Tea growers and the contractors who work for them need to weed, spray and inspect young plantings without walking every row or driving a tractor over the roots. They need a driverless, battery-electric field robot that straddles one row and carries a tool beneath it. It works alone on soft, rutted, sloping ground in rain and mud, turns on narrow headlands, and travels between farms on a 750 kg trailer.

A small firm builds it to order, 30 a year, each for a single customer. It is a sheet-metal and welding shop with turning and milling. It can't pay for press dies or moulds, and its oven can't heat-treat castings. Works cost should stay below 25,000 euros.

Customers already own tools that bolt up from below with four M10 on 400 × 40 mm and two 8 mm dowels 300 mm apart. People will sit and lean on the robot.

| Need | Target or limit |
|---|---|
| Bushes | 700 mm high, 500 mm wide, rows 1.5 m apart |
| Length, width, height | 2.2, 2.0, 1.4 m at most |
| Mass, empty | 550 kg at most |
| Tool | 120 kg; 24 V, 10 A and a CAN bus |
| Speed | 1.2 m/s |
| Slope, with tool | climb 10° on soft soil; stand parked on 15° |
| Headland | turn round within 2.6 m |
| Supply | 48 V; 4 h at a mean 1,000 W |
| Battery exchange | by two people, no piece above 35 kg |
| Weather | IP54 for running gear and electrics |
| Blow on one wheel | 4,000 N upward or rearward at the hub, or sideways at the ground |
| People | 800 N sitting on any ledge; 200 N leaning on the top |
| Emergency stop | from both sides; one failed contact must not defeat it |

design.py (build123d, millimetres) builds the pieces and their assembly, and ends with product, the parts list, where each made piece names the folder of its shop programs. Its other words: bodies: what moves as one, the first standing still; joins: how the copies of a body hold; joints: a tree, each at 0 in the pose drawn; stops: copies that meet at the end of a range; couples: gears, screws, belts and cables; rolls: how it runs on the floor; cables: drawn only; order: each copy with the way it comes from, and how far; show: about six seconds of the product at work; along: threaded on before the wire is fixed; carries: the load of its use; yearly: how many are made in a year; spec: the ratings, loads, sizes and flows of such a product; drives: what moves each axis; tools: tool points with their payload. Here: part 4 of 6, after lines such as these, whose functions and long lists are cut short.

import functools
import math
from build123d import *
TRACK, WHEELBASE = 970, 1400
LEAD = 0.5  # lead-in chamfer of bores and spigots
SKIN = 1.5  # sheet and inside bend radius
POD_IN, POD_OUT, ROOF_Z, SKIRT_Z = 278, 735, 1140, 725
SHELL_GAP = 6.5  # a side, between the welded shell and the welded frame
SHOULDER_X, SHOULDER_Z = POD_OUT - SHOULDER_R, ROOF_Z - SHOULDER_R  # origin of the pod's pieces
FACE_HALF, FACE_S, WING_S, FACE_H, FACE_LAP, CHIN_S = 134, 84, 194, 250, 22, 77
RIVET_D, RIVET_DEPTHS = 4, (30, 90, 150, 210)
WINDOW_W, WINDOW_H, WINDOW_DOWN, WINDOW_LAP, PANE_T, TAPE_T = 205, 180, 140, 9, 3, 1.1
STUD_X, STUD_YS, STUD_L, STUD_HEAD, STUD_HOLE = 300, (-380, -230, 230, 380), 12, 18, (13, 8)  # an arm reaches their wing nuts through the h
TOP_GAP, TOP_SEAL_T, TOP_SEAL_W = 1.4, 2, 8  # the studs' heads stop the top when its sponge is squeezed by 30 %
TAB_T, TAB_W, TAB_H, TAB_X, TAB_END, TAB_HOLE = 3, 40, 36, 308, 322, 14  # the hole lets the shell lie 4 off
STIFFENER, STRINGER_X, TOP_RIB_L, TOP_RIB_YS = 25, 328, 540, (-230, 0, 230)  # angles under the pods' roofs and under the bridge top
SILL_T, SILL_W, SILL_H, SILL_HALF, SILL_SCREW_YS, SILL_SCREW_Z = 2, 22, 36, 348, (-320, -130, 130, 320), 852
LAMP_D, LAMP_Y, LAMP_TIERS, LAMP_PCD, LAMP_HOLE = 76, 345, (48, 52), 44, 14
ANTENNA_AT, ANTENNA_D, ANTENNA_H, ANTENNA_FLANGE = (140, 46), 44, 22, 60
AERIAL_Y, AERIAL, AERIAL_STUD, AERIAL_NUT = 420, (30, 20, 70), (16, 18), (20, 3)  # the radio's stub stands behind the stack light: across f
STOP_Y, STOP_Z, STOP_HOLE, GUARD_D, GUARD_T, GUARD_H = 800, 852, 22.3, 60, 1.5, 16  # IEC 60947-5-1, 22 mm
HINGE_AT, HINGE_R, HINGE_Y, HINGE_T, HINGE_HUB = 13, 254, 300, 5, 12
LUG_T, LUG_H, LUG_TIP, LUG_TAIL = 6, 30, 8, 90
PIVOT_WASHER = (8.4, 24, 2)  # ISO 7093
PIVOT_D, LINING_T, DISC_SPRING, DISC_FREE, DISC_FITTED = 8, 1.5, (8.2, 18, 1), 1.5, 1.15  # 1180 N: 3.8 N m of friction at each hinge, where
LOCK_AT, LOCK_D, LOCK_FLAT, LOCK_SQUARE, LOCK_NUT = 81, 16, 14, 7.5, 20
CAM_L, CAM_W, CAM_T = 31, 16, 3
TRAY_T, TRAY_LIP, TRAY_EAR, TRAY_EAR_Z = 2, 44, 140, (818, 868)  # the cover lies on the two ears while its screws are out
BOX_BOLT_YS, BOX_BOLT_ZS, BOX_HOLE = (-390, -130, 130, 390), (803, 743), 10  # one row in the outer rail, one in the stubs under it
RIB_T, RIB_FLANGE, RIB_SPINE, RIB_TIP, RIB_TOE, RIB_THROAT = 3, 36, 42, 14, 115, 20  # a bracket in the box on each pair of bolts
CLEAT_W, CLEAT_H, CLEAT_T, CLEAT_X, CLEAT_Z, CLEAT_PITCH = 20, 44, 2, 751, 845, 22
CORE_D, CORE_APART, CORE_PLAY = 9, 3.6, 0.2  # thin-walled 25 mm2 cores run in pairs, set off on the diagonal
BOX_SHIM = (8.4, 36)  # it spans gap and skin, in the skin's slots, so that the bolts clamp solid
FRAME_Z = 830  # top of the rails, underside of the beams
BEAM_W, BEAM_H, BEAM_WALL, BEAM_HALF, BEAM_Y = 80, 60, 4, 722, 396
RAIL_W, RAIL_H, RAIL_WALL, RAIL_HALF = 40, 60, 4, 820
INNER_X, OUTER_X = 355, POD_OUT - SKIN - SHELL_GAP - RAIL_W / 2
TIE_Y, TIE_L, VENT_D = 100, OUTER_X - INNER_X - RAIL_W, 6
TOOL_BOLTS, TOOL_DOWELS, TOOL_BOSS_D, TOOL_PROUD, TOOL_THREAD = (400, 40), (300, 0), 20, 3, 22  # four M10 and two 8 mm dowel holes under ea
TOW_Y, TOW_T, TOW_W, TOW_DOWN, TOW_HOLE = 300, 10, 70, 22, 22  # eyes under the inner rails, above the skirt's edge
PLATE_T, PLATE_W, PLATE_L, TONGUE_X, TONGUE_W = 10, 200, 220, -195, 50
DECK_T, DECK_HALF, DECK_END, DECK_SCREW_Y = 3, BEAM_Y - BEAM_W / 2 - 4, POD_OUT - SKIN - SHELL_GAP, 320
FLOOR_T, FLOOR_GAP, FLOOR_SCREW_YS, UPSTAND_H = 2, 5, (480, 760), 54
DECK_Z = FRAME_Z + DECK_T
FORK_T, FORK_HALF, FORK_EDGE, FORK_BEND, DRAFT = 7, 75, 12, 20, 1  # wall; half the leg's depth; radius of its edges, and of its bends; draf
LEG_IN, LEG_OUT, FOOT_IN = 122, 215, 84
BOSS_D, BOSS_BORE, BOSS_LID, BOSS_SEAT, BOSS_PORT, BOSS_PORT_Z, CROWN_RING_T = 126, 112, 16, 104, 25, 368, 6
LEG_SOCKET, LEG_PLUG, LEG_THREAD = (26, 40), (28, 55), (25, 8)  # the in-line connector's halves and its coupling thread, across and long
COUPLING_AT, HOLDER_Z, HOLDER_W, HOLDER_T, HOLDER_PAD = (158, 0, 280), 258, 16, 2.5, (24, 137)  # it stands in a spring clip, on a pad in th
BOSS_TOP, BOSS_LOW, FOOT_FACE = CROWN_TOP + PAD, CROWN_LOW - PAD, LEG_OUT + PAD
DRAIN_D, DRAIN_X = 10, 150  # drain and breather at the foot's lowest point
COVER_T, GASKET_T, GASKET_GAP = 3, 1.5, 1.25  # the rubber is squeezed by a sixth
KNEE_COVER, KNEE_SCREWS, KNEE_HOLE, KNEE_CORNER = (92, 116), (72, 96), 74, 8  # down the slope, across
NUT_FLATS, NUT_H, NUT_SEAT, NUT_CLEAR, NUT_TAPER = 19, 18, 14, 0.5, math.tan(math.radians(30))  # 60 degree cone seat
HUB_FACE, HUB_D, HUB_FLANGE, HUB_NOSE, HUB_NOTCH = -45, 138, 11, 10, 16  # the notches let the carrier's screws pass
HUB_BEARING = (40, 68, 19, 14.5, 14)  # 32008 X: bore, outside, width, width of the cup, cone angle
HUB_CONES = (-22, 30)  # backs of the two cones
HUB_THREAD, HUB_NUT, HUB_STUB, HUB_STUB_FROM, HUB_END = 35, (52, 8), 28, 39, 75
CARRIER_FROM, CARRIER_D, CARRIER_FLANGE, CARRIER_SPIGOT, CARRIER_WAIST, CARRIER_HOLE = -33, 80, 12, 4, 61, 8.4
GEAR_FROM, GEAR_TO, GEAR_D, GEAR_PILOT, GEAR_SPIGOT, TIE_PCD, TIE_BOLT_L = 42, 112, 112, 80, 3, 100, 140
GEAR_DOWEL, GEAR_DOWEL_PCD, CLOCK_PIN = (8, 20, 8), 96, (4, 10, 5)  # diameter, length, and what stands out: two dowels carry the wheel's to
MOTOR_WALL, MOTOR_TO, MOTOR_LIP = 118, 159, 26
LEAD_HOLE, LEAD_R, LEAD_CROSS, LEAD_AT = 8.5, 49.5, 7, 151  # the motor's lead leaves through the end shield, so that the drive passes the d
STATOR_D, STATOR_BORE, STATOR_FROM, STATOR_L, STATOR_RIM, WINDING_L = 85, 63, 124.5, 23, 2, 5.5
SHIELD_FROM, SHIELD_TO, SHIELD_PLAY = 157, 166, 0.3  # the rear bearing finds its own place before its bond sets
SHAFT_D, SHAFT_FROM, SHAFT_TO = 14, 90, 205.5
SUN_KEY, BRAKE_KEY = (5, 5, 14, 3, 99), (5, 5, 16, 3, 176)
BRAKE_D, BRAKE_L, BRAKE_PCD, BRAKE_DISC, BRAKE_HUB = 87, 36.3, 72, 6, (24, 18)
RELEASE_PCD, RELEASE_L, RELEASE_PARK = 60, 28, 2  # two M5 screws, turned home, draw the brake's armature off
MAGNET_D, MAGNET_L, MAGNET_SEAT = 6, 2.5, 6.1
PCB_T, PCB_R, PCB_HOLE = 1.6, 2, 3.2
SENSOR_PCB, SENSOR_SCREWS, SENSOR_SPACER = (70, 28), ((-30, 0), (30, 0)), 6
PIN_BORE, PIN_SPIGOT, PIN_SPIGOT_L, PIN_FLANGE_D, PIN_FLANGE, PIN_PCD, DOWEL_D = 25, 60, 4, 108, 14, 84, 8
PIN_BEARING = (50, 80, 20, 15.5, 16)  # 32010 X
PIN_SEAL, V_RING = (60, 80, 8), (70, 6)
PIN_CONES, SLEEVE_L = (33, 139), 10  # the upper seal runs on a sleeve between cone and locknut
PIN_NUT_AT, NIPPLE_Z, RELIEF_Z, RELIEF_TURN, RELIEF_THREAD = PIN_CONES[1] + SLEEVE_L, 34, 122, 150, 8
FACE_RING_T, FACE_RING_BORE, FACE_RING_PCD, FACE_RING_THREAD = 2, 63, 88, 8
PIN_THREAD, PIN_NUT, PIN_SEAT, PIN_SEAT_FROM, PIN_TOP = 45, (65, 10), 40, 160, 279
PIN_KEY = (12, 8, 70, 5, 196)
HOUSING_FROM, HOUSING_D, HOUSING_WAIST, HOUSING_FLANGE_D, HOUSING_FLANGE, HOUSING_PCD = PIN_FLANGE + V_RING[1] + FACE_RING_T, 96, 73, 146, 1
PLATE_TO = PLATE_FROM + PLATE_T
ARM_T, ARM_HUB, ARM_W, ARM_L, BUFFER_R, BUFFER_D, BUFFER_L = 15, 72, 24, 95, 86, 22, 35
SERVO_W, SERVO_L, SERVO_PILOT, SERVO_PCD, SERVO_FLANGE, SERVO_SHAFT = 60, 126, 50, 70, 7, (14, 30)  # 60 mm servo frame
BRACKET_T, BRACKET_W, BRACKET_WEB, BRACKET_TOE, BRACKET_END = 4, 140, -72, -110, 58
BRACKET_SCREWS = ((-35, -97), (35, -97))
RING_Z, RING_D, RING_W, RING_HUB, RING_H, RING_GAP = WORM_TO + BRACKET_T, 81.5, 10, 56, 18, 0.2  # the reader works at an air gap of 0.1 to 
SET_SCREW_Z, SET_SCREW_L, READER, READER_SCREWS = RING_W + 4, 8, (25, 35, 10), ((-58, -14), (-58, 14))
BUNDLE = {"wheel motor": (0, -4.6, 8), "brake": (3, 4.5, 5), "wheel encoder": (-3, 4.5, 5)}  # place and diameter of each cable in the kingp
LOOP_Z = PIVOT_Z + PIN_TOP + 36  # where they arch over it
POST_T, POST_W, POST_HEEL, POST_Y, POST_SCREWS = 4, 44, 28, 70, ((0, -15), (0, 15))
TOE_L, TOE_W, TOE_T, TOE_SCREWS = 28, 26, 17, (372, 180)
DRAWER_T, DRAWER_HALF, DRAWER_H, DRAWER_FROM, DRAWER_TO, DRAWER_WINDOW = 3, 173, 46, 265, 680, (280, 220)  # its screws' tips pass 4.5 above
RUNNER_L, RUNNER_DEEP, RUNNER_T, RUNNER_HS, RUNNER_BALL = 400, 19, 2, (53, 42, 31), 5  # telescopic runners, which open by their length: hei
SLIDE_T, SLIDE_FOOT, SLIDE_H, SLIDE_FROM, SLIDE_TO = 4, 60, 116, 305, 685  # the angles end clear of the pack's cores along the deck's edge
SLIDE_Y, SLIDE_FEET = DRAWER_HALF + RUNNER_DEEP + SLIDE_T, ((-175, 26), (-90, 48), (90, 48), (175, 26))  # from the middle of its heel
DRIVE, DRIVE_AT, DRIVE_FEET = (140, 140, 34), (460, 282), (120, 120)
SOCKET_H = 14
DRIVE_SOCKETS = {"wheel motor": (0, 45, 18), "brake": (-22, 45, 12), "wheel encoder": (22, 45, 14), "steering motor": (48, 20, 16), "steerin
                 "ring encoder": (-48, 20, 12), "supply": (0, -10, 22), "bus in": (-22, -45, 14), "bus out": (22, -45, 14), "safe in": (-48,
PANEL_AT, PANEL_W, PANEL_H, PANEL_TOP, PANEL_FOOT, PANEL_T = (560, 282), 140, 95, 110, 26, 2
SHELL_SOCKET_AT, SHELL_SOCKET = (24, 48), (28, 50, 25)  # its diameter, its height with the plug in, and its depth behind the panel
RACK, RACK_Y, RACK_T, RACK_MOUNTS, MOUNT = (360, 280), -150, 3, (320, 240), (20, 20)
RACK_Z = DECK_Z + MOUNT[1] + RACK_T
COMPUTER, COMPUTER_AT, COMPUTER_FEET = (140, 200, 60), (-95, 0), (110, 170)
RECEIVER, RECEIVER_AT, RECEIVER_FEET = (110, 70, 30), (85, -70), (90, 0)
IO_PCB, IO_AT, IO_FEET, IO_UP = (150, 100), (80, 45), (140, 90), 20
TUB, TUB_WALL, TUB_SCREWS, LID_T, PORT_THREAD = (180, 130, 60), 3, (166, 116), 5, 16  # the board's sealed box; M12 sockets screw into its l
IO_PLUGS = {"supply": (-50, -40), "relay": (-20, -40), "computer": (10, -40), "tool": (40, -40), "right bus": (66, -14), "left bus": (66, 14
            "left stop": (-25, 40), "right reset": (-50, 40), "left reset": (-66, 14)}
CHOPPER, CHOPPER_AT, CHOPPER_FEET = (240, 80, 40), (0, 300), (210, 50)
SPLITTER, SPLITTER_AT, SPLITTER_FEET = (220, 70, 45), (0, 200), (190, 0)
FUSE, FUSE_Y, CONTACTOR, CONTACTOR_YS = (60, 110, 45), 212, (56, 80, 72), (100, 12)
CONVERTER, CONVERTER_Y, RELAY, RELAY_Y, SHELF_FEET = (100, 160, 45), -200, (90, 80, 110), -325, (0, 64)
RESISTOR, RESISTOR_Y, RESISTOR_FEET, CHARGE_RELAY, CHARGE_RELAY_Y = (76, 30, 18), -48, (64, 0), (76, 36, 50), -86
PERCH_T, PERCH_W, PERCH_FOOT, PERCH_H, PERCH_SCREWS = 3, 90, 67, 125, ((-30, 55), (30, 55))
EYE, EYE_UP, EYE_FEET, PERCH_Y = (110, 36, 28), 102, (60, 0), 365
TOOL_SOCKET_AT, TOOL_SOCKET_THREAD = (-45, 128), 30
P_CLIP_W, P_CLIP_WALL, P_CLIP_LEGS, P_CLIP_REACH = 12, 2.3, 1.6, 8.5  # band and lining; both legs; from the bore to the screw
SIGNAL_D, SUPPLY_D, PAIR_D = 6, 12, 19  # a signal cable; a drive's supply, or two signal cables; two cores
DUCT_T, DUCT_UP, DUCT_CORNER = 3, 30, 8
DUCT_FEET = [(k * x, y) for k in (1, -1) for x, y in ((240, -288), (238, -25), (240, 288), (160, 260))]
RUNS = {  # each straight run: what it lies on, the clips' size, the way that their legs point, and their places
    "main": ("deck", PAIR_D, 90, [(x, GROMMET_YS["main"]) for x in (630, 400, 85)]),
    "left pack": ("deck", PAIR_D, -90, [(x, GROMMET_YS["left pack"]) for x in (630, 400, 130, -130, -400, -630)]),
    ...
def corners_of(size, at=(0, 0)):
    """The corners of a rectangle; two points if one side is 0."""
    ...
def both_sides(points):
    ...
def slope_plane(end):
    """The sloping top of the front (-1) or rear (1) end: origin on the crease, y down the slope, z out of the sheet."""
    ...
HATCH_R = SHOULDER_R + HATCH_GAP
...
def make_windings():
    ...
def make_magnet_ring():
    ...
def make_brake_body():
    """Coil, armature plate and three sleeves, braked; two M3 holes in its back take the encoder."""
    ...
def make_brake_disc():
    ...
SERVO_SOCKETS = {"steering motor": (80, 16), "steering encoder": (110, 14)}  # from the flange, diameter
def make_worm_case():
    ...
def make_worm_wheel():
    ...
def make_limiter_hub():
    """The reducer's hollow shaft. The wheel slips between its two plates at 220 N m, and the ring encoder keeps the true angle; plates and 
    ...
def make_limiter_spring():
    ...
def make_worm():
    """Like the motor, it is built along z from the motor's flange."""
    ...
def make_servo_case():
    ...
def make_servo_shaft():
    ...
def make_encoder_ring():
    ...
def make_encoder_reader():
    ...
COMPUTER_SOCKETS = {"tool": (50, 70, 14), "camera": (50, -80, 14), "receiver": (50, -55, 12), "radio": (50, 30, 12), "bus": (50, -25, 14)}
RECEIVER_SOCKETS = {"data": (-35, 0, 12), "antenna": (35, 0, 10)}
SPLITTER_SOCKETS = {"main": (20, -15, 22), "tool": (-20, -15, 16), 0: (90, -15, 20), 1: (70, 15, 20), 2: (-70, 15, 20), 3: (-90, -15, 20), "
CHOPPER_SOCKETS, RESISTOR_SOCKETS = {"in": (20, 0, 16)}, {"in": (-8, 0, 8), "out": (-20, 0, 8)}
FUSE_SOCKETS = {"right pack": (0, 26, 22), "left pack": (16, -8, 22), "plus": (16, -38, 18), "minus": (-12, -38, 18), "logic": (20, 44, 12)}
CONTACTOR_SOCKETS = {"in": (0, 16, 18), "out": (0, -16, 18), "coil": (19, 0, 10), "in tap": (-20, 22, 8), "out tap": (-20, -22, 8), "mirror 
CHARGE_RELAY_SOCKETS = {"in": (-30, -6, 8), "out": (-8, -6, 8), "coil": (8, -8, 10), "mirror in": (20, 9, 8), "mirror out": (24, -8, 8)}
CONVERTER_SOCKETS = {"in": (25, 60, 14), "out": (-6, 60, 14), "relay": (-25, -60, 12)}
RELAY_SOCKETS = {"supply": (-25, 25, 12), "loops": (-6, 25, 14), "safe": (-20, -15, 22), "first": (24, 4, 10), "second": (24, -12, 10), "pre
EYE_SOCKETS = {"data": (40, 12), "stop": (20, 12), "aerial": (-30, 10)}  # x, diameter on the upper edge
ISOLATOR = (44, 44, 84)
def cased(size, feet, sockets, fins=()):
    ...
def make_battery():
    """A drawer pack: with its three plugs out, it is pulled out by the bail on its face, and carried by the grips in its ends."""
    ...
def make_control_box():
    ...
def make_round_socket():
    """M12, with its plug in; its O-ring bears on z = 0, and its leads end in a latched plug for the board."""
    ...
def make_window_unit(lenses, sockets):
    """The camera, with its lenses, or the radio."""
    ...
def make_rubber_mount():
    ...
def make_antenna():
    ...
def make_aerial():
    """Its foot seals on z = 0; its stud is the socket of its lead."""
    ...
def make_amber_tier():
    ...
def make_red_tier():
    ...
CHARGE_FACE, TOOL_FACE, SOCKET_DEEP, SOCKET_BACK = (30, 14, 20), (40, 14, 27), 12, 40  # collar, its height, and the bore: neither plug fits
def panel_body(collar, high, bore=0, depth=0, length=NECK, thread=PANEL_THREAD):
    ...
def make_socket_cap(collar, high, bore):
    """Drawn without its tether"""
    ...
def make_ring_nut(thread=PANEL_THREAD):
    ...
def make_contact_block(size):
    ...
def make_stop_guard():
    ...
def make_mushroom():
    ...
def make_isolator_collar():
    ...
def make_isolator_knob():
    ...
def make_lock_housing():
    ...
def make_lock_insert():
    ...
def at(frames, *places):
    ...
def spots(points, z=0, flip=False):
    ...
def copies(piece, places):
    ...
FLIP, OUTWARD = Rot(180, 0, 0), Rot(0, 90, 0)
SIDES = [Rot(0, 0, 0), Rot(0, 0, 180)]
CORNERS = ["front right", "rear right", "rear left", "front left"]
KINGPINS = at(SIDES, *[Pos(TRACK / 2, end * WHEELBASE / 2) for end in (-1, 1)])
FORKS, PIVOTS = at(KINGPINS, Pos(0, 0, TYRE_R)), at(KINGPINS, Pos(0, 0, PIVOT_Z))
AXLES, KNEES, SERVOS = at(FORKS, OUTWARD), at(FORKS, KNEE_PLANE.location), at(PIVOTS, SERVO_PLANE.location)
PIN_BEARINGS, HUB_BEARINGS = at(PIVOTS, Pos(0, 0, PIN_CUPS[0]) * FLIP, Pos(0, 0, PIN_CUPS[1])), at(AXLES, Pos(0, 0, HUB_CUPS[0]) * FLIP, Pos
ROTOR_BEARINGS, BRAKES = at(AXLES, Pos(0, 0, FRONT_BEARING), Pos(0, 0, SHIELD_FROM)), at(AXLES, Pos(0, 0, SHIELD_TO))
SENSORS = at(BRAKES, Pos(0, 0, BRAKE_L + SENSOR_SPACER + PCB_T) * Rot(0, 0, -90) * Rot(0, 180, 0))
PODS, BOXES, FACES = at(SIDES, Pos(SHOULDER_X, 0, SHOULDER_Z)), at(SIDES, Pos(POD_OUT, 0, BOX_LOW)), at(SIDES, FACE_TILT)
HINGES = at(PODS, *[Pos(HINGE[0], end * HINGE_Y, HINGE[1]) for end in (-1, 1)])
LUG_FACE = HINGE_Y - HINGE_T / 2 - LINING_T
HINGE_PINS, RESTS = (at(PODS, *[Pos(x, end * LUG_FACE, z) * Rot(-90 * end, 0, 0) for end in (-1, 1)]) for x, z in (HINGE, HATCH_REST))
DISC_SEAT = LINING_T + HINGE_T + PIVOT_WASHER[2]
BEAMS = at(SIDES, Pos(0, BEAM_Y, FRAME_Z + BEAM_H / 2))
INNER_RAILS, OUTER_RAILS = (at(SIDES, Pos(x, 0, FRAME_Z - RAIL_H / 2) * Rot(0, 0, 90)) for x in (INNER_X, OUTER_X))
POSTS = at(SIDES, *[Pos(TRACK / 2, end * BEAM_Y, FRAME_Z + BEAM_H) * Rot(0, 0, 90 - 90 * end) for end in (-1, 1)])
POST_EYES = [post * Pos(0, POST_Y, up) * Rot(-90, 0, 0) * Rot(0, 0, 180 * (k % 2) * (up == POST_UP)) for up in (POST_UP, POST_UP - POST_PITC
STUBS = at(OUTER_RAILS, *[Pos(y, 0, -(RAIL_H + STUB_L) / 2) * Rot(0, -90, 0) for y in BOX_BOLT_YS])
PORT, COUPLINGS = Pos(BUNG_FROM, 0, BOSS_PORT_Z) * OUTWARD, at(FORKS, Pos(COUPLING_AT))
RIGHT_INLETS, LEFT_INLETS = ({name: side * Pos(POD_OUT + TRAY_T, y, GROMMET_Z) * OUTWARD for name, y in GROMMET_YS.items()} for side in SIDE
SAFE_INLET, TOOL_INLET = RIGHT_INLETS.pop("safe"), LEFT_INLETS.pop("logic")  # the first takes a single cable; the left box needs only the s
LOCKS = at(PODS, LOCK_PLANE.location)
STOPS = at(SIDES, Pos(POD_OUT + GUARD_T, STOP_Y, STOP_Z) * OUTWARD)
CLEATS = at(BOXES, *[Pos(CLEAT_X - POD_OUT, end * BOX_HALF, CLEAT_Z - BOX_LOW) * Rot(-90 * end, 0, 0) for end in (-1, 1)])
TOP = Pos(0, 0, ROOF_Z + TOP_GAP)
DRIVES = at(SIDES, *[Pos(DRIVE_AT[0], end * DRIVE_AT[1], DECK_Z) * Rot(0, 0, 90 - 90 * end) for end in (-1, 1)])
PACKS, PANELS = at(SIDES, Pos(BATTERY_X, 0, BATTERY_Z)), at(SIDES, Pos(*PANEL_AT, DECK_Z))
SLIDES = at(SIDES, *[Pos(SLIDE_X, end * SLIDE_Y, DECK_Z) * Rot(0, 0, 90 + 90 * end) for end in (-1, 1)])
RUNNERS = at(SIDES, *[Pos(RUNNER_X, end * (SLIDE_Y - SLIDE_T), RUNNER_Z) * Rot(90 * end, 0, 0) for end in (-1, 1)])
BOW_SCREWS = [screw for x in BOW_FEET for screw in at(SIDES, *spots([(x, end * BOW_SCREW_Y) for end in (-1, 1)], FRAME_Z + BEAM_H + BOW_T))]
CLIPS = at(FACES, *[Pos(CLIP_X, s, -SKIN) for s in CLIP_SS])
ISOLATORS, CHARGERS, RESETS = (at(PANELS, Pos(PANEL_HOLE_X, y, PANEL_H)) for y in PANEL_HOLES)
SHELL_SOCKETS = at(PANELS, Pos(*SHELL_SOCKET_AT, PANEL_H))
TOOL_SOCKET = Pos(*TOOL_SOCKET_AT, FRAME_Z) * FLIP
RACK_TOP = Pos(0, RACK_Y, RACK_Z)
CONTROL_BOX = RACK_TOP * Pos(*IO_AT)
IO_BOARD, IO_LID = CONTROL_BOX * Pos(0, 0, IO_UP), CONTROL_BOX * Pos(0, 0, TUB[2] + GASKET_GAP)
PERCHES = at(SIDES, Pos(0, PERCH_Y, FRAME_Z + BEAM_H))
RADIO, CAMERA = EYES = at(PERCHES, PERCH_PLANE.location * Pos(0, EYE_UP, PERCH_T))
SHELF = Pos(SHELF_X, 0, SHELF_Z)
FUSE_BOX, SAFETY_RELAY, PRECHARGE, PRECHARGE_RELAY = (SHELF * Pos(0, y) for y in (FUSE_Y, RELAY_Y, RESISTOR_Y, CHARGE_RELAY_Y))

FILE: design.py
CONTACTORS, CONVERTERS = at([SHELF], *[Pos(0, y) for y in CONTACTOR_YS]), at(SIDES, SHELF * Pos(0, CONVERTER_Y))
DISTRIBUTOR, DUMP, PC, GNSS = Pos(*SPLITTER_AT, DECK_Z), Pos(*CHOPPER_AT, DECK_Z), RACK_TOP * Pos(*COMPUTER_AT), RACK_TOP * Pos(*RECEIVER_AT)
ANTENNA, AERIAL_FOOT = TOP * slope_plane(1).location * Pos(*ANTENNA_AT, SKIN), TOP * Pos(0, AERIAL_Y, SKIN)
STUDS = both_sides([(STUD_X, y) for y in STUD_YS])
RIVETS = [Pos(k * (POD_IN - SKIN), WING_S + FACE_LAP / 2, -depth) * Rot(0, -90 * k, 0) for k in (1, -1) for depth in RIVET_DEPTHS]
LOCK_NUT_AT = HATCH_FACE - math.sqrt(HATCH_R ** 2 - (LOCK_NUT / 2) ** 2)
CLINCH_NUTS = [*at(BOXES, *[Pos(BOX_DEEP - SKIN - TRAY_T, y, z) * Rot(0, -90, 0) for y, z in BOX_SCREWS]), *spots(PANEL_FIXINGS, FRAME_Z, True),
               *at(KINGPINS, *spots([TAB_SCREW], FRAME_Z + PLATE_T + TAB_T)),
               *at(SLIDES, *spots(SLIDE_FEET, SLIDE_T)), *at(PACKS, *spots(corners_of(TOE_SCREWS), -DRAWER_T, True)),
               *at(SIDES, *[Pos(POD_OUT - SKIN - SILL_T, y, z) * Rot(0, -90, 0) for y, z in SILL_SCREWS])]
DUCT_TOP = Pos(0, 0, DECK_Z + DUCT_UP + DUCT_T)
CLIP_BASES = {"deck": (Pos(0, 0, DECK_Z), DECK_T), "duct": (DUCT_TOP, DUCT_T), "rack": (Pos(0, 0, RACK_Z), RACK_T), "panel": (Pos(0, 0, DECK_Z + PANEL_H), PANEL_T), "shelf": (SHELF, TRAY_T)}  # face and thickness
P_CLIPS = [(on, d, CLIP_BASES[on][0] * Pos(p) * Rot(0, 0, turn)) for on, d, turn, places in RUNS.values() for p in places]


def p_clips(size):
    return copies(make_p_clip(size), [place for _, d, place in P_CLIPS if d == size])


def lid_ports(*names):
    return at([IO_LID], *spots([IO_PLUGS[name] for name in names], LID_T))


if __name__ == "__main__":
    assembly = Compound(children=[
        # Frame
        *copies(make_bridge_beam(), BEAMS),  # Bridge beam
        *copies(make_inner_rail(), INNER_RAILS),  # Inner rail
        *copies(make_outer_rail(), OUTER_RAILS),  # Outer rail
        *copies(make_corner_tie(), at(KINGPINS, *spots(corners_of((0, 2 * TIE_Y), ((INNER_X + OUTER_X - TRACK) / 2, 0)), FRAME_Z - RAIL_H / 2))),  # Corner tie
        *copies(make_corner_plate(), at(KINGPINS, Pos(0, 0, FRAME_Z))),  # Corner plate
        *copies(make_box_stub(), STUBS),  # Box stub
        *copies(make_rivet_nut(6), at(INNER_RAILS + OUTER_RAILS, *RAIL_NUTS) + at(BEAMS, *BEAM_NUTS)),  # Frame nut
        *copies(make_rivet_nut(8), at(OUTER_RAILS, *BOX_NUTS) + at(STUBS, STUB_NUT)),  # Box nut
        *copies(make_tool_boss(), at(BEAMS, *spots(corners_of(TOOL_BOLTS), -TOOL_BOSS_L / 2))),  # Tool boss
        *copies(make_tow_eye(), at(SIDES, *[Pos(INNER_X, end * TOW_Y, FRAME_Z - RAIL_H) * Plane.YZ.location for end in (-1, 1)])),  # Tow eye
        *copies(make_tube_plug(BEAM_W, BEAM_H, BEAM_WALL), at(SIDES, *[Pos(end * BEAM_HALF, BEAM_Y, FRAME_Z + BEAM_H / 2) * Rot(0, 90 * end, 0) for end in (-1, 1)])),  # Beam plug
        *copies(make_tube_plug(RAIL_W, RAIL_H, RAIL_WALL), at(SIDES, *[Pos(x, end * RAIL_HALF, FRAME_Z - RAIL_H / 2) * Rot(0, 0, 90) * Rot(0, 90 * end, 0) for x in (INNER_X, OUTER_X) for end in (-1, 1)])),  # Rail plug
        *copies(make_pod_floor(), at(SIDES, Pos(0, 0, FRAME_Z))),  # Pod floor
        *copies(make_mirrored_pod_floor(), at(SIDES, Pos(0, 0, FRAME_Z))),  # Mirrored pod floor
        *copies(make_washer_bolt(20), spots(both_sides([(x, end * y) for x, y in FLOOR_SCREWS for end in (-1, 1)]), FRAME_Z + FLOOR_T)),  # Floor screw
        # Steering
        *copies(make_kingpin_housing(), PIVOTS),  # Kingpin housing
        *copies(make_cap_screw(10, 20), at(PIVOTS, *spots(HOUSING_SCREWS, PLATE_TO))),  # Housing screw
        *copies(make_bearing_cup(PIN_BEARING), PIN_BEARINGS),  # Kingpin bearing cup
        *copies(make_bearing_cone(PIN_BEARING), PIN_BEARINGS),  # Kingpin bearing cone
        *copies(make_shaft_seal(PIN_SEAL), at(PIVOTS, Pos(0, 0, HOUSING_FROM), Pos(0, 0, HOUSING_TO) * FLIP)),  # Kingpin seal
        *copies(make_seal_sleeve(), at(PIVOTS, Pos(0, 0, PIN_CONES[1]))),  # Seal sleeve
        *copies(make_grease_nipple_nipple(), at(PIVOTS, Pos(-HOUSING_D / 2, 0, NIPPLE_Z) * Rot(0, -90, 0))),  # Grease nipple
        *copies(make_relief_valve(), at(PIVOTS, RELIEF_PORT.location * FLIP)),  # Grease relief valve
        *copies(make_seal_cover(), at(PIVOTS, Pos(0, 0, HOUSING_FROM - FACE_RING_T))),  # Seal cover
        *copies(make_button_screw(3, 8), at(PIVOTS, *spots(FACE_RING_SCREWS, HOUSING_FROM - FACE_RING_T, True))),  # Seal cover screw
        *copies(make_v_ring(), at(PIVOTS, Pos(0, 0, PIN_FLANGE))),  # V-ring
        *copies(make_kingpin(), PIVOTS),  # Kingpin
        *copies(make_spring_pin(), at(PIVOTS, Pos(*DOWEL_AT, -8))),  # Kingpin dowel
        *copies(make_locknut(PIN_THREAD, PIN_NUT), at(PIVOTS, Pos(0, 0, PIN_NUT_AT))),  # Kingpin locknut
        *copies(make_key(PIN_SEAT, PIN_KEY, (0, 1, 0)), PIVOTS),  # Kingpin key
        *copies(make_stop_arm(), at(PIVOTS, Pos(0, 0, PIN_SEAT_FROM))),  # Stop arm
        *copies(ring(10.4, BUFFER_D, 0, BUFFER_L), at(PIVOTS, *spots(BUFFERS, PLATE_TO))),  # Stop buffer
        *copies(make_cap_screw(10, 45), at(PIVOTS, *spots(BUFFERS, PLATE_TO + BUFFER_L))),  # Buffer screw
        *copies(make_worm_case(), PIVOTS),  # Worm reducer case
        *copies(make_worm_wheel(), PIVOTS),  # Worm wheel
        *copies(make_limiter_hub(), PIVOTS),  # Limiter hub
        *copies(make_limiter_spring(), PIVOTS),  # Limiter spring
        *copies(make_worm(), SERVOS),  # Worm
        *copies(make_servo_case(), SERVOS),  # Steering motor
        *copies(make_servo_shaft(), SERVOS),  # Steering motor shaft
        *copies(make_cap_screw(5, 16), at(SERVOS, *spots(SERVO_SCREWS, SERVO_FLANGE))),  # Steering motor screw
        *copies(make_torque_bracket(), PIVOTS),  # Torque bracket
        *copies(make_cap_screw(8, 16), at(PIVOTS, *spots(WORM_SCREWS, RING_Z))),  # Reducer screw
        *copies(make_cap_screw(8, 12), at(PIVOTS, *spots(BRACKET_SCREWS, PLATE_TO + BRACKET_T))),  # Bracket screw
        *copies(make_encoder_ring(), at(PIVOTS, Pos(0, 0, RING_Z))),  # Angle encoder ring
        *copies(make_set_screw(), at(PIVOTS, *[Rot(0, 0, a) * Pos(PIN_STUB / 2 + SET_SCREW_L, 0, RING_Z + SET_SCREW_Z) * OUTWARD for a in (0, -90)])),  # Ring set screw
        *copies(make_encoder_reader(), at(PIVOTS, Pos(0, 0, RING_Z))),  # Angle encoder reader
        *copies(make_cap_screw(3, 10), at(PIVOTS, *spots(READER_SCREWS, RING_Z + READER[2] - 3.2))),  # Reader screw
        *copies(make_cable_bush(), at(PIVOTS, Pos(0, 0, PIN_TOP))),  # Cable bush
        *copies(make_cable_post(), POSTS),  # Cable post
        *copies(make_grommet(POST_T, BUNDLE.values()), POST_EYES),  # Post grommet
        *copies(make_button_screw(6, 16), at(POSTS, *spots(POST_SCREWS, POST_T))),  # Post screw
        # Forks
        *copies(make_fork(), FORKS),  # Fork
        *copies(make_crown_ring(), at(FORKS, Pos(0, 0, LID_UNDER - CROWN_RING_T))),  # Crown ring
        *copies(make_cap_screw(12, 35), at(FORKS, *spots(PIN_BOLTS, LID_UNDER - CROWN_RING_T, True))),  # Fork bolt
        *copies(make_crown_plug(), at(FORKS, Pos(0, 0, BOSS_LOW))),  # Crown plug
        *copies(make_port_bung(), at(FORKS, PORT)),  # Port bung
        *copies(make_leg_socket(), COUPLINGS),  # Leg socket
        *copies(make_leg_plug(), COUPLINGS),  # Leg plug
        *copies(make_connector_clip(), at(FORKS, Pos(COUPLING_AT[0], 0, HOLDER_Z))),  # Connector clip
        *copies(make_button_screw(5, 20), at(FORKS, Pos(LEG_IN, 0, HOLDER_Z) * Rot(0, -90, 0))),  # Connector clip screw
        *copies(make_drain_plug(), at(FORKS, Pos(DRAIN_X, 0, -FORK_HALF) * FLIP)),  # Drain plug
        *copies(make_foot_gasket(), at(AXLES, Pos(0, 0, FOOT_FACE))),  # Foot gasket
        *copies(make_foot_cover(), at(AXLES, Pos(0, 0, FOOT_FACE + GASKET_GAP))),  # Foot cover
        *copies(make_knee_gasket(), KNEES),  # Knee gasket
        *copies(make_knee_cover(), at(KNEES, Pos(0, 0, GASKET_GAP))),  # Knee cover
        *copies(make_button_screw(4, 12), at(AXLES, *spots(FOOT_SCREWS, FOOT_FACE + GASKET_GAP + COVER_T))),  # Foot cover screw
        *copies(make_button_screw(4, 12), at(KNEES, *spots(corners_of(KNEE_SCREWS), GASKET_GAP + COVER_T))),  # Knee cover screw
        # Wheel drives
        *copies(make_hub_carrier(), AXLES),  # Hub carrier
        *copies(make_cap_screw(8, 30), at(AXLES, *spots(DRUM_SCREWS, CARRIER_BACK, True))),  # Carrier screw

        *copies(make_bearing_cup(HUB_BEARING), HUB_BEARINGS),  # Hub bearing cup
        *copies(make_bearing_cone(HUB_BEARING), HUB_BEARINGS),  # Hub bearing cone
        *copies(make_cassette_seal(), at(AXLES, Pos(0, 0, CARRIER_FROM))),  # Hub seal
        *copies(make_cassette_sleeve(), at(AXLES, Pos(0, 0, CARRIER_FROM))),  # Hub seal sleeve
        *copies(make_hub_axle(), AXLES),  # Hub axle
        *copies(make_wheel_stud(), at(AXLES, *spots(WHEEL_STUDS, HUB_BACK))),  # Wheel stud
        *copies(make_locknut(HUB_THREAD, HUB_NUT), at(AXLES, Pos(0, 0, HUB_CONES[1]))),  # Hub locknut
        *copies(make_spring_pin(), at(AXLES, *spots(GEAR_DOWELS, GEAR_FROM + GEAR_DOWEL[2] - GEAR_DOWEL[1]))),  # Reducer dowel
        *copies(make_cup_plug(), at(AXLES, *spots(GEAR_DOWELS, CARRIER_BACK))),  # Cup plug
        *copies(make_planetary_case(), AXLES),  # Planetary reducer case
        *copies(make_planetary_output(), AXLES),  # Planet carrier
        *copies(make_planetary_input(), AXLES),  # Sun shaft
        *copies(make_motor_housing(), AXLES),  # Motor housing
        *copies(make_pin(*CLOCK_PIN[:2], 0.4), at(AXLES, *[Pos(*CLOCK_AT, z - CLOCK_PIN[2]) for z in (GEAR_TO, MOTOR_TO)])),  # Clocking pin
        *copies(make_stator(), at(AXLES, Pos(0, 0, STATOR_FROM))),  # Wheel motor stator
        *copies(make_windings(), at(AXLES, Pos(0, 0, STATOR_FROM))),  # Wheel motor windings
        *copies(make_magnet_ring(), at(AXLES, Pos(0, 0, STATOR_FROM))),  # Wheel motor rotor
        *copies(make_rotor_shaft(), AXLES),  # Rotor shaft
        *copies(make_inner_ring(), ROTOR_BEARINGS),  # Rotor bearing inner ring
        *copies(make_outer_ring(), ROTOR_BEARINGS),  # Rotor bearing outer ring
        *copies(make_key(SHAFT_D, SUN_KEY), AXLES),  # Sun key
        *copies(make_key(SHAFT_D, BRAKE_KEY), AXLES),  # Brake key
        *copies(make_end_shield(), AXLES),  # End shield
        *copies(make_cap_screw(6, TIE_BOLT_L), at(AXLES, *spots(TIE_BOLTS, SHIELD_TO))),  # Tie bolt
        *copies(make_brake_body(), BRAKES),  # Brake body
        *copies(make_brake_disc(), BRAKES),  # Brake disc
        *copies(make_cap_screw(5, RELEASE_L), at(BRAKES, *spots(RELEASE_SCREWS, BRAKE_L + RELEASE_PARK))),  # Brake release screw
        *copies(make_cap_screw(4, 45), at(BRAKES, *spots(BRAKE_SCREWS, BRAKE_L))),  # Brake screw
        *copies(make_pin(MAGNET_D, MAGNET_L, 0.15), at(AXLES, Pos(0, 0, SHAFT_TO - MAGNET_L))),  # Encoder magnet
        *copies(ring(PCB_HOLE, 6, 0, SENSOR_SPACER), at(SENSORS, *spots(SENSOR_SCREWS, PCB_T))),  # Encoder spacer
        *copies(make_encoder_board(), SENSORS),  # Encoder board
        *copies(make_button_screw(3, 12), at(SENSORS, *spots(SENSOR_SCREWS, 0, True))),  # Encoder screw
        *copies(make_rim(), AXLES),  # Rim
        *copies(make_tyre(), AXLES),  # Tyre
        *copies(make_wheel_nut(), at(AXLES, *spots(WHEEL_STUDS, HUB_FACE - NUT_CLEAR, True))),  # Wheel nut
        # Body shell
        *copies(make_pod_skin(), PODS),  # Pod skin
        *copies(make_pod_end(), PODS),  # Pod end
        *copies(make_mirrored_pod_end(), PODS),  # Mirrored pod end
        *copies(make_cheek(), at(SIDES, *[Pos(POD_IN + SKIN / 2, 0, SHOULDER_Z) * Rot(0, 0, 90 - 90 * end) for end in (-1, 1)])),  # Cheek
        *copies(make_shell_tab(), at(KINGPINS, Pos(POD_IN + SKIN - TRACK / 2, 0, FRAME_Z + PLATE_T))),  # Shell tab
        *copies(make_roof_bow(), PODS),  # Roof bow
        *copies(make_mirrored_roof_bow(), PODS),  # Mirrored roof bow
        *copies(make_roof_stringer(), at(SIDES, Pos(STRINGER_X, 0, ROOF_Z - SKIN))),  # Roof stringer
        *copies(make_sill(), PODS),  # Sill
        *copies(ring(*PIVOT_WASHER[:2], 0, PIVOT_WASHER[2]), at(KINGPINS, *spots([TAB_SCREW], FRAME_Z, True)) + BOW_SCREWS),  # Shell washer
        *copies(make_flange_bolt(6, 20, 10, 14), at(KINGPINS, *spots([TAB_SCREW], FRAME_Z - PIVOT_WASHER[2], True)) + at(BOW_SCREWS, Pos(0, 0, PIVOT_WASHER[2]))),  # Shell screw
        *copies(make_bridge_face(), FACES),  # Bridge face
        *copies(make_rivet(2 * SKIN), at(FACES, *RIVETS)),  # Face rivet
        *copies(make_chin_plate(), at(FACES, Pos(0, 0, -FACE_H - SKIN))),  # Chin plate
        *copies(make_window_tape(), at(FACES, Pos(0, FACE_S - SKIN, -WINDOW_DOWN) * Rot(90, 0, 0))),  # Window tape
        *copies(make_window(), at(FACES, Pos(0, FACE_S - SKIN - TAPE_T, -WINDOW_DOWN) * Rot(90, 0, 0))),  # Window
        TOP * make_bridge_top(),  # Bridge top-1
        TOP * make_top_seal(),  # Top seal-1
        *copies(make_top_rib(), [TOP * Pos(0, y - STIFFENER / 2) * Rot(0, 0, 90) for y in TOP_RIB_YS]),  # Top rib
        *copies(make_weld_stud(), spots(STUDS, ROOF_Z + TOP_GAP, True)),  # Top stud
        *copies(make_wing_nut(), spots(STUDS, ROOF_Z - SKIN, True)),  # Top nut
        TOP * Pos(0, LAMP_Y, SKIN) * make_amber_tier(),  # Stack light amber tier-1
        TOP * Pos(0, LAMP_Y, SKIN + LAMP_TIERS[0]) * make_red_tier(),  # Stack light red tier-1
        *copies(make_button_screw(4, 10), at([TOP * Pos(0, LAMP_Y)], *spots(LAMP_SCREWS, 0, True))),  # Stack light screw
        ANTENNA * make_antenna(),  # Satellite antenna-1
        AERIAL_FOOT * make_aerial(),  # Radio aerial-1
        AERIAL_FOOT * Pos(0, 0, -SKIN) * FLIP * hex_nut(AERIAL_STUD[0], *AERIAL_NUT),  # Aerial nut-1
        *copies(make_stop_guard(), STOPS),  # Stop button guard
        *copies(panel_body(29.5, 11, 18.2, 7), STOPS),  # Stop button body
        *copies(make_mushroom(), STOPS),  # Stop button head
        *copies(make_ring_nut(), at(STOPS, Pos(0, 0, -GUARD_T - SKIN))),  # Stop button nut
        *copies(make_contact_block((30, 38, 47)), STOPS),  # Stop button contacts
        *copies(make_cable_clip(), CLIPS),  # Cable clip
        # Hatches
        *copies(make_hatch(), PODS),  # Hatch
        *copies(make_hatch_seal(), PODS),  # Hatch seal
        *copies(make_hinge_arm(), HINGES),  # Hinge arm
        *copies(make_hinge_lug(), at(PODS, *[Pos(0, end * (LUG_FACE - LUG_T / 2)) for end in (-1, 1)])),  # Hinge lug
        *copies(ring(*PIVOT_WASHER[:2], 0, LINING_T), HINGE_PINS),  # Friction washer
        *copies(ring(*PIVOT_WASHER[:2], 0, PIVOT_WASHER[2]), at(HINGE_PINS, Pos(0, 0, LINING_T + HINGE_T))),  # Hinge washer
        *copies(make_disc_spring(), at(HINGE_PINS, Pos(0, 0, DISC_SEAT))),  # Disc spring
        *copies(make_cap_screw(PIVOT_D, 25), at(HINGE_PINS, Pos(0, 0, DISC_SEAT + DISC_FITTED))),  # Hinge screw
        *copies(hex_nut(PIVOT_D, 13, 6.8), at(HINGE_PINS, Pos(0, 0, -LUG_T) * FLIP)),  # Hinge jam nut
        *copies(make_cap_screw(6, 8), RESTS),  # Hinge stop screw
        *copies(make_lock_housing(), LOCKS),  # Hatch lock housing
        *copies(make_lock_insert(), LOCKS),  # Hatch lock insert
        *copies(hex_nut(LOCK_D, LOCK_NUT, 3), at(LOCKS, Pos(0, 0, -LOCK_NUT_AT) * Rot(0, 0, 90) * FLIP)),  # Hatch lock nut
        *copies(make_lock_cam(), at(LOCKS, Pos(0, 0, -LOCK_L))),  # Lock cam
        *copies(make_button_screw(5, 8), at(LOCKS, Pos(0, 0, -LOCK_L - CAM_T) * FLIP)),  # Cam screw
        # Side boxes
        *copies(ring(*BOX_SHIM, 0, SHELL_GAP + SKIN), at(SIDES, *[Pos(OUTER_X + RAIL_W / 2, y, z) * OUTWARD for y, z in BOX_BOLTS])),  # Box shim
        *copies(make_box_tray(), BOXES),  # Box tray
        *copies(make_box_bracket(), at(BOXES, *[Pos(0, y) for y in BOX_BOLT_YS])),  # Box bracket
        *copies(make_flange_bolt(8, 30, 13, 18), at(SIDES, *[Pos(POD_OUT + TRAY_T + RIB_T, y, z) * OUTWARD for y, z in BOX_BOLTS])),  # Box bolt
        *copies(make_washer_bolt(16), at(SIDES, *[Pos(POD_OUT + TRAY_T + RIB_T * (y in BOX_BOLT_YS), y, z) * OUTWARD for y, z in SILL_SCREWS])),  # Sill screw
        *copies(make_clinch_nut(6), CLINCH_NUTS),  # Clinch nut
        *copies(make_grommet(TRAY_T, [(-k * CORE_APART, k * CORE_APART, CORE_D) for k in (-1, 1)]), [*RIGHT_INLETS.values(), TOOL_INLET]),  # Grommet
        SAFE_INLET * make_grommet(TRAY_T, [(0, 0, SIGNAL_D)]),  # Single grommet-1
        *copies(make_grommet(TRAY_T), LEFT_INLETS.values()),  # Blind grommet
        *copies(make_box_cover(), BOXES),  # Box cover
        *copies(make_box_seal(), BOXES),  # Box seal
        *copies(make_button_screw(6, 10), at(BOXES, *[Pos(BOX_DEEP, y, z) * OUTWARD for y, z in BOX_SCREWS])),  # Box cover screw
        *copies(make_clinch_nut(4), at(CLEATS, *spots(corners_of((0, CLEAT_PITCH)), -SKIN - TRAY_T, True))),  # Cleat nut
        *copies(make_box_cleat(), CLEATS),  # Box cleat
        *copies(make_button_screw(4, 8), at(CLEATS, *spots(corners_of((0, CLEAT_PITCH)), CLEAT_T))),  # Cleat screw
        FUSE_BOX * cased(FUSE, SHELF_FEET, FUSE_SOCKETS),  # Main fuse box-1
        *copies(cased(CONTACTOR, SHELF_FEET, CONTACTOR_SOCKETS), CONTACTORS),  # Contactor
        *copies(cased(CONVERTER, SHELF_FEET, CONVERTER_SOCKETS, (-42, -12, 12, 42)), CONVERTERS),  # Converter
        SAFETY_RELAY * cased(RELAY, SHELF_FEET, RELAY_SOCKETS),  # Safety relay-1
        PRECHARGE * cased(RESISTOR, RESISTOR_FEET, RESISTOR_SOCKETS),  # Precharge resistor-1
        PRECHARGE_RELAY * cased(CHARGE_RELAY, RESISTOR_FEET, CHARGE_RELAY_SOCKETS),  # Precharge relay-1
        *copies(make_button_screw(5, 10), at([FUSE_BOX, *CONTACTORS, SAFETY_RELAY, *CONVERTERS], *spots(corners_of(SHELF_FEET), -TRAY_T, True)) + at([PRECHARGE, PRECHARGE_RELAY], *spots(corners_of(RESISTOR_FEET), -TRAY_T, True))),  # Shelf screw
        # Deck
        Pos(0, 0, FRAME_Z) * make_deck(),  # Deck-1
        *copies(make_washer_bolt(20), spots(DECK_SCREWS, DECK_Z)),  # Deck screw
        *copies(make_battery(), PACKS),  # Battery
        *copies(make_battery_slide(), SLIDES),  # Battery slide
        *copies(make_button_screw(6, 12), spots(SLIDE_SCREWS, FRAME_Z, True)),  # Slide screw
        *copies(make_fixed_rail(), RUNNERS),  # Runner fixed rail
        *copies(make_middle_rail(), RUNNERS),  # Runner middle rail
        *copies(make_drawer_rail(), RUNNERS),  # Runner drawer rail
        *copies(make_battery_drawer(), PACKS),  # Battery drawer
        *copies(make_clinch_nut(5), at(RUNNERS, *spots(RUNNER_HOLES, -SLIDE_T, True))),  # Runner nut
        *copies(make_button_screw(5, 8), at(RUNNERS, *spots(RUNNER_HOLES, RUNNER_T)) + at(RUNNERS, *spots(DRAWER_HOLES, RUNNER_DEEP + DRAWER_T))),  # Runner screw
        *copies(make_flange_bolt(6, 25, 10, 14), at(PACKS, *spots(corners_of(TOE_SCREWS), TOE_T))),  # Battery screw
        *copies(make_standoff(), spots(DUCT_FEET, DECK_Z)),  # Tray standoff
        DUCT_TOP * make_cable_tray(),  # Cable tray-1
        *copies(make_button_screw(5, 10), at([DUCT_TOP], *spots(DUCT_FEET))),  # Cable tray screw
        *p_clips(SIGNAL_D),  # Small P-clip
        *p_clips(SUPPLY_D),  # Medium P-clip
        *p_clips(PAIR_D),  # Large P-clip
        *copies(make_clinch_nut(5), [place * Pos(d / 2 + P_CLIP_REACH, 0, -CLIP_BASES[on][1]) * FLIP for on, d, place in P_CLIPS]),  # P-clip nut
        *copies(make_button_screw(5, 8), [place * Pos(d / 2 + P_CLIP_REACH, 0, P_CLIP_LEGS) for _, d, place in P_CLIPS]),  # P-clip screw
        *copies(cased(DRIVE, DRIVE_FEET, DRIVE_SOCKETS, (-62, -36, 36, 62)), DRIVES),  # Servo drive
        DISTRIBUTOR * cased(SPLITTER, SPLITTER_FEET, SPLITTER_SOCKETS),  # Power distributor-1
        DUMP * cased(CHOPPER, CHOPPER_FEET, CHOPPER_SOCKETS, range(-90, 91, 45)),  # Brake chopper-1
        *copies(make_button_screw(5, 10), spots(DECK_UNIT_SCREWS, FRAME_Z, True)),  # Deck unit screw
        *copies(make_service_panel(), PANELS),  # Service panel
        *copies(make_button_screw(6, 10), spots(PANEL_FIXINGS, DECK_Z + PANEL_T)),  # Panel screw
        *copies(make_isolator_collar(), ISOLATORS),  # Isolator collar
        *copies(make_isolator_knob(), ISOLATORS),  # Isolator knob
        *copies(make_contact_block(ISOLATOR), ISOLATORS),  # Isolator contacts
        *copies(panel_body(*CHARGE_FACE, SOCKET_DEEP, SOCKET_BACK), CHARGERS),  # Power socket
        *copies(make_socket_cap(*CHARGE_FACE), CHARGERS),  # Power socket cap
        TOOL_SOCKET * panel_body(*TOOL_FACE, SOCKET_DEEP, SOCKET_BACK, TOOL_SOCKET_THREAD),  # Tool socket-1
        TOOL_SOCKET * make_socket_cap(*TOOL_FACE),  # Tool socket cap-1
        TOOL_SOCKET * Pos(0, 0, -DECK_T) * make_ring_nut(TOOL_SOCKET_THREAD),  # Tool socket nut-1
        *copies(panel_body(29.5, 10, 20.2, 9, 40), RESETS),  # Reset button body
        *copies(ring(0, 20, 4, 11), RESETS),  # Reset button cap
        *copies(panel_body(*SHELL_SOCKET[:2], length=SHELL_SOCKET[2]), SHELL_SOCKETS),  # Shell socket
        *copies(make_ring_nut(), at(ISOLATORS + CHARGERS + RESETS + SHELL_SOCKETS, Pos(0, 0, -PANEL_T))),  # Panel nut
        *copies(make_rubber_mount(), spots(MOUNTS, DECK_Z)),  # Rubber mount
        RACK_TOP * make_computer_tray(),  # Computer tray-1
        *copies(make_button_screw(5, 10), spots(MOUNTS, RACK_Z)),  # Tray screw
        PC * cased(COMPUTER, COMPUTER_FEET, COMPUTER_SOCKETS, range(-58, 40, 12)),  # Computer-1
        GNSS * cased(RECEIVER, RECEIVER_FEET, RECEIVER_SOCKETS),  # Navigation receiver-1
        *copies(make_button_screw(5, 10), at([RACK_TOP], *spots(RACK_UNIT_SCREWS, -RACK_T, True))),  # Tray unit screw
        CONTROL_BOX * make_control_box(),  # Control box-1
        IO_BOARD * make_interface_board(),  # Interface board-1
        *copies(make_button_screw(3, 8), at([IO_BOARD], *spots(corners_of(IO_FEET), PCB_T))),  # Board screw
        CONTROL_BOX * Pos(0, 0, TUB[2]) * make_control_box_gasket(),  # Control box gasket-1
        IO_LID * make_control_box_lid(),  # Control box lid-1
        *copies(make_button_screw(4, 16), at([IO_LID], *spots(corners_of(TUB_SCREWS), LID_T))),  # Lid screw
        *copies(make_round_socket(), lid_ports("supply")),  # Supply socket
        *copies(make_round_socket(), lid_ports("relay")),  # Relay socket
        *copies(make_round_socket(), lid_ports("computer", "right bus", "left bus")),  # Bus socket
        *copies(make_round_socket(), lid_ports("right stop", "left stop", "radio")),  # Stop socket
        *copies(make_round_socket(), lid_ports("right reset", "left reset")),  # Reset socket
        *copies(make_round_socket(), lid_ports("lamp", "tool")),  # Output socket
        *copies(make_sensor_bracket(), PERCHES),  # Sensor bracket
        *copies(make_button_screw(6, 16), at(PERCHES, *spots(PERCH_SCREWS, PERCH_T))),  # Sensor bracket screw
        RADIO * make_window_unit((), EYE_SOCKETS),  # Radio-1
        CAMERA * make_window_unit([(-36, 0), (0, 0), (36, 0)], ["data"]),  # Camera-1

        *copies(make_button_screw(5, 10), at(EYES, *spots(corners_of(EYE_FEET), -PERCH_T, True))),  # Sensor screw
    ])


# ================================================================ cables
# Rails
#   48 V, 103 A rated, 208 A peak, on 25 mm2 cores: two 50 Ah packs (100 A fuse in each) > their two-pole isolators > main fuse box (150 A) > plus through two contactors
#         in series, minus straight on > distributor > four drives (60 A fuses, 2 x 6 mm2), brake chopper (40 A), tool converter (10 A, switched by the interface board)
#   24 V, 7 A of 12: logic converter, fed ahead of the contactors > safety relay (5 A fuse) > coils of contactors and precharge relay, and brakes (0.83 A each to lift, then held at 12 V, 5 W);
#         > interface board (5 A fuse) > computer (3 A), each side's drive logic (1.5 A), stack light and tool switch (0.5 A), each branch with its own fuse
#   24 V, 12 A: tool converter > tool socket, beside a CAN bus of the tool's own.   5 V: each drive feeds its three encoders; the computer feeds camera, receiver and radio by USB
# Each corner's two-channel drive runs the wheel motor (21 A, 46 A peak in its phases) and the steering motor (16 A, 35 A peak), switches the brake, and reads the wheel's
# encoder board and winding thermistor, the steering motor's encoder and the kingpin's ring. From the rail the wheel takes 18 A rated and 39 A peak, and the steering, which
# runs at a third of its motor's speed, 4.4 A and 10 A: 22 A and 49 A a corner; the converters take 14 A. On one pack the computer halves the drives' limits; above 110 C
# in a winding the drive lowers its torque. Drives, packs, interface board and computer share one CAN bus, which is terminated in the packs.
# Each pack has its own contactor and precharge, and joins a live rail only within 1 V of it. Its charge port has a 20 A fuse and is dead until the charger's pilot contact
# closes; the pilot also takes both packs off the rail, so that the robot can't drive away on the lead. The chopper holds the rail at 57 V when full packs take no charge.
# Both stop buttons and the radio's stop contact lie in series on the interface board, in two channels, and feed the safety relay. Its first channel drops the first contactor;
# its second drops the second contactor and the precharge relay, which lies with its 22 ohm across that one. So either channel alone parts the rail from the packs. The relay
# also drops both channels of safe torque off and, by two contacts in series, the brakes' 24 V; these run from drive to drive in the yellow safe cable, which holds no other supply.
# The mirror contacts of both contactors and of the precharge relay lie in series in the relay's feedback loop: if one has welded, a reset button does nothing. Otherwise the
# first contactor and the precharge relay close, the drives charge (2.4 A, 0.2 s), and the second contactor closes after 1 s.
# A wheel drive's three leads end in an in-line plug, and the harness that twists in the kingpin in its socket. Both have the slack to come out through the knee's opening,
# where they are mated in the hand. Motor and encoder cables are screened, each screen on a contact of its own; the encoder's signals are RS-422 on twisted pairs.
# Each stop button's lead hangs on the shell and ends in a keyed plug under the hatch. Lamp, antenna and aerial are unplugged under the bridge top, once that is lifted by 80.
SENSOR_PLUG = (15, -10)
DRIVE_LANE_Z, SUPPLY_LANE_Z, LANE_Z, ROOF_LANE_Z, BOX_LANE_Z = 906, 934, 968, 1060, 790  # over the drives' sockets; over those cables; over the controls; under the top; along the box
LEG_BIGHT, LEG_LOOP = [(82, 0, BOSS_PORT_Z), (108, 53, 364), (158, 53, 350), (158, 0, 350)], [(158, 0, 110), (158, 56, 110), (172, 56, 190), (196, 4, 190), (196, 4, 130)]  # the slack, above and below the connector
CORES = {1: "red rubber", -1: "black rubber"}
ABOVE, BELOW, OUT, IN, AFT, FORE = (0, 0, 1), (0, 0, -1), (1, 0, 0), (-1, 0, 0), (0, 1, 0), (0, -1, 0)


def world(place, *point):
    return (place * Pos(*point)).position


def plug(place, size, sockets, name):
    return world(place, *sockets[name][:2], size[2] + SOCKET_H)


def level(point, z):
    return Vector(point.X, point.Y, z)


def over(a, b, z, *between):
    """Up from a to the height z, across, and down to b."""
    return [a, level(a, z), *[level(Vector(p), z) for p in between], level(b, z), b]


def cable(d, points, finish="black rubber", fork=None, on_fork=()):
    """Straight runs between the points, with bends of three diameters' radius."""
    stations = [("body", Vector(p)) for p in points] + [(fork, Vector(p)) for p in on_fork]
    ways = [(q - p).normalized() for (_, p), (_, q) in zip(stations, stations[1:])]
    through = [(*stations[0], ways[0])]
    for (body, p), a, b in zip(stations[1:], ways, ways[1:]):
        reach = 3.1 * d * math.tan(math.radians(a.get_angle(b)) / 2)
        through += [(body, p - a * reach, a), (body, p + b * reach, b)] if reach > LEAD else [(body, p, b)]
    return {"d": d, "finish": finish, "through": [[body, list(p), list(way)] for body, p, way in [*through, (*stations[-1], ways[-1])]]}


def core(k, points, finish=None, side=Location(), d=CORE_D):
    """One cable of a pair, set off to one side (1) or the other (-1) of the pair's way."""
    points, aside = [Vector(p) for p in points], world(side, 1, 1, 1) * k * (CORE_APART if d == CORE_D else d / math.sqrt(8))
    moved = [p + aside for p in points]
    for end, nearest in ((0, 1), (-1, -2)):
        way = (points[nearest] - points[end]).normalized()
        moved[end] -= way * aside.dot(way)
    return cable(d, moved, finish or CORES[k])


def twin(k, points, finish="black rubber", side=Location()):
    return core(k, points, finish, side, SIGNAL_D)


def alongside(points, aside):
    """The way of one cable in a bundle that follows the points without twisting; aside is its place at the first."""
    points, aside = [Vector(p) for p in points], Vector(aside)
    ways = [(q - p).normalized() for p, q in zip(points, points[1:])]
    moved = [points[0] + aside]
    for p, a, b in zip(points[1:], ways, ways[1:]):
        lead = aside.dot(b) / (1 + a.dot(b))
        moved.append(p + aside - a * lead)
        aside -= (a + b) * lead
    return [*moved, points[-1] + aside]


def run(name, way, before=30, after=30):
    """Two points on the axis of a run's clips, before the first and after the last, as it is passed along way."""
    on, d, _, places = RUNS[name]
    middles = sorted((world(CLIP_BASES[on][0], *p, (d + CORE_PLAY) / 2 + P_CLIP_WALL) for p in places), key=Vector(way).dot)
    return [middles[0] - Vector(way) * before, middles[-1] + Vector(way) * after]


def corner_of(first, second):
    """Two runs at right angles, joined where their axes meet."""
    way = (first[-1] - first[-2]).normalized()
    return [*first[:-1], first[-1] + way * (second[0] - first[-1]).dot(way), *second[1:]]


def down_to(socket, z, way):
    """From a socket up to the height z, across, and down into the way."""
    return over(socket, way[0], z) + way[1:]


def up_to(way, z, socket):
    return way[:-1] + over(way[-1], socket, z)


def ramp_to(way, z, socket, ramp):
    """Like up_to, but it climbs over the length ramp."""
    return [*way, level(way[-1] + (way[-1] - way[-2]).normalized() * ramp, z), level(socket, z), socket]


def io_plug(name):
    return world(IO_LID, *IO_PLUGS[name], LID_T + SOCKET_H + 6)


def corner_cables(k):
    fork, pivot, side, end, body = FORKS[k], PIVOTS[k], SIDES[k // 2], (-1, 1)[k % 2], f"{CORNERS[k]} fork"
    socket = functools.partial(plug, DRIVES[k], DRIVE, DRIVE_SOCKETS)
    sensor = (fork.inverse() * SENSORS[k] * Pos(*SENSOR_PLUG, PCB_T + 3.3)).position
    lead_x, brake_y = SHIELD_TO + 30, 16
    ends = [([(lead_x, 0, LEAD_R), (LEAD_AT, 0, LEAD_R)], "orange rubber"), ([(SHIELD_TO + 18, brake_y, math.sqrt(BRAKE_D ** 2 / 4 - brake_y ** 2))], "black rubber"), ([tuple(sensor)], "green rubber")]
    socket_end, plug_end = (Vector(COUPLING_AT) + Vector(0, 0, z) for z in (LEG_SOCKET[1], -LEG_PLUG[1]))
    for (name, (dx, dy, d)), (last, finish) in zip(BUNDLE.items(), ends):
        to_post = world(side, TRACK / 2 - end * dx, end * (BEAM_Y + POST_Y / 2), 0)
        harness = alongside([(-end * dx, 0, BOSS_PORT_Z), *LEG_BIGHT, socket_end], (0, dy, -end * dx))
        yield cable(d, over(socket(name), world(pivot, -end * dx, dy, 0), LOOP_Z + end * dy, to_post)[:-1], finish, body, [world(fork, *p) for p in harness])
        yield cable(d, [], finish, body, [world(fork, *p) for p in (*alongside([plug_end, *LEG_LOOP], (dy, dx, 0)), (*last[0][:2], 2 * LEAD_R - 10), *last)])
    reader = world(pivot, -RING_D / 2 - RING_GAP - READER[0], 0, RING_Z + READER[2] / 2)
    motor, encoder = (world(SERVOS[k], 0, SERVO_W / 2 + SOCKET_H, along) for along, _ in SERVO_SOCKETS.values())
    beside_reader = reader + world(side, -30, 0, 0)
    steering = [("steering motor", [level(motor, LOOP_Z - 26), motor], "orange rubber"), ("steering encoder", [level(encoder, LOOP_Z - 36), encoder], "green rubber"),
                ("ring encoder", [beside_reader + world(side, 0, -end * PLATE_L / 2, 0), beside_reader, reader], "green rubber")]
    for (name, last, finish), (dx, dy, d) in zip(steering, BUNDLE.values()):
        *eye, beyond = [world(POST_EYES[4 + k], dx, dy, z) for z in (-25, 20, 48)]
        yield cable(d, [socket(name), level(socket(name), beyond.Z), *eye, level(beyond, last[0].Z), *last], finish)
    source, outward = plug(DISTRIBUTOR, SPLITTER, SPLITTER_SOCKETS, k), world(side, *OUT)
    if "front" in CORNERS[k]:
        way = corner_of(run(("supply", k // 2), FORE), run(("front supply", k // 2), outward))
    else:
        way = run(("rear supply", k // 2), outward)
    yield cable(SUPPLY_D, ramp_to(ramp_to(way[::-1], SUPPLY_LANE_Z, source, 55)[::-1], SUPPLY_LANE_Z - 12, socket("supply"), 44), "red rubber")
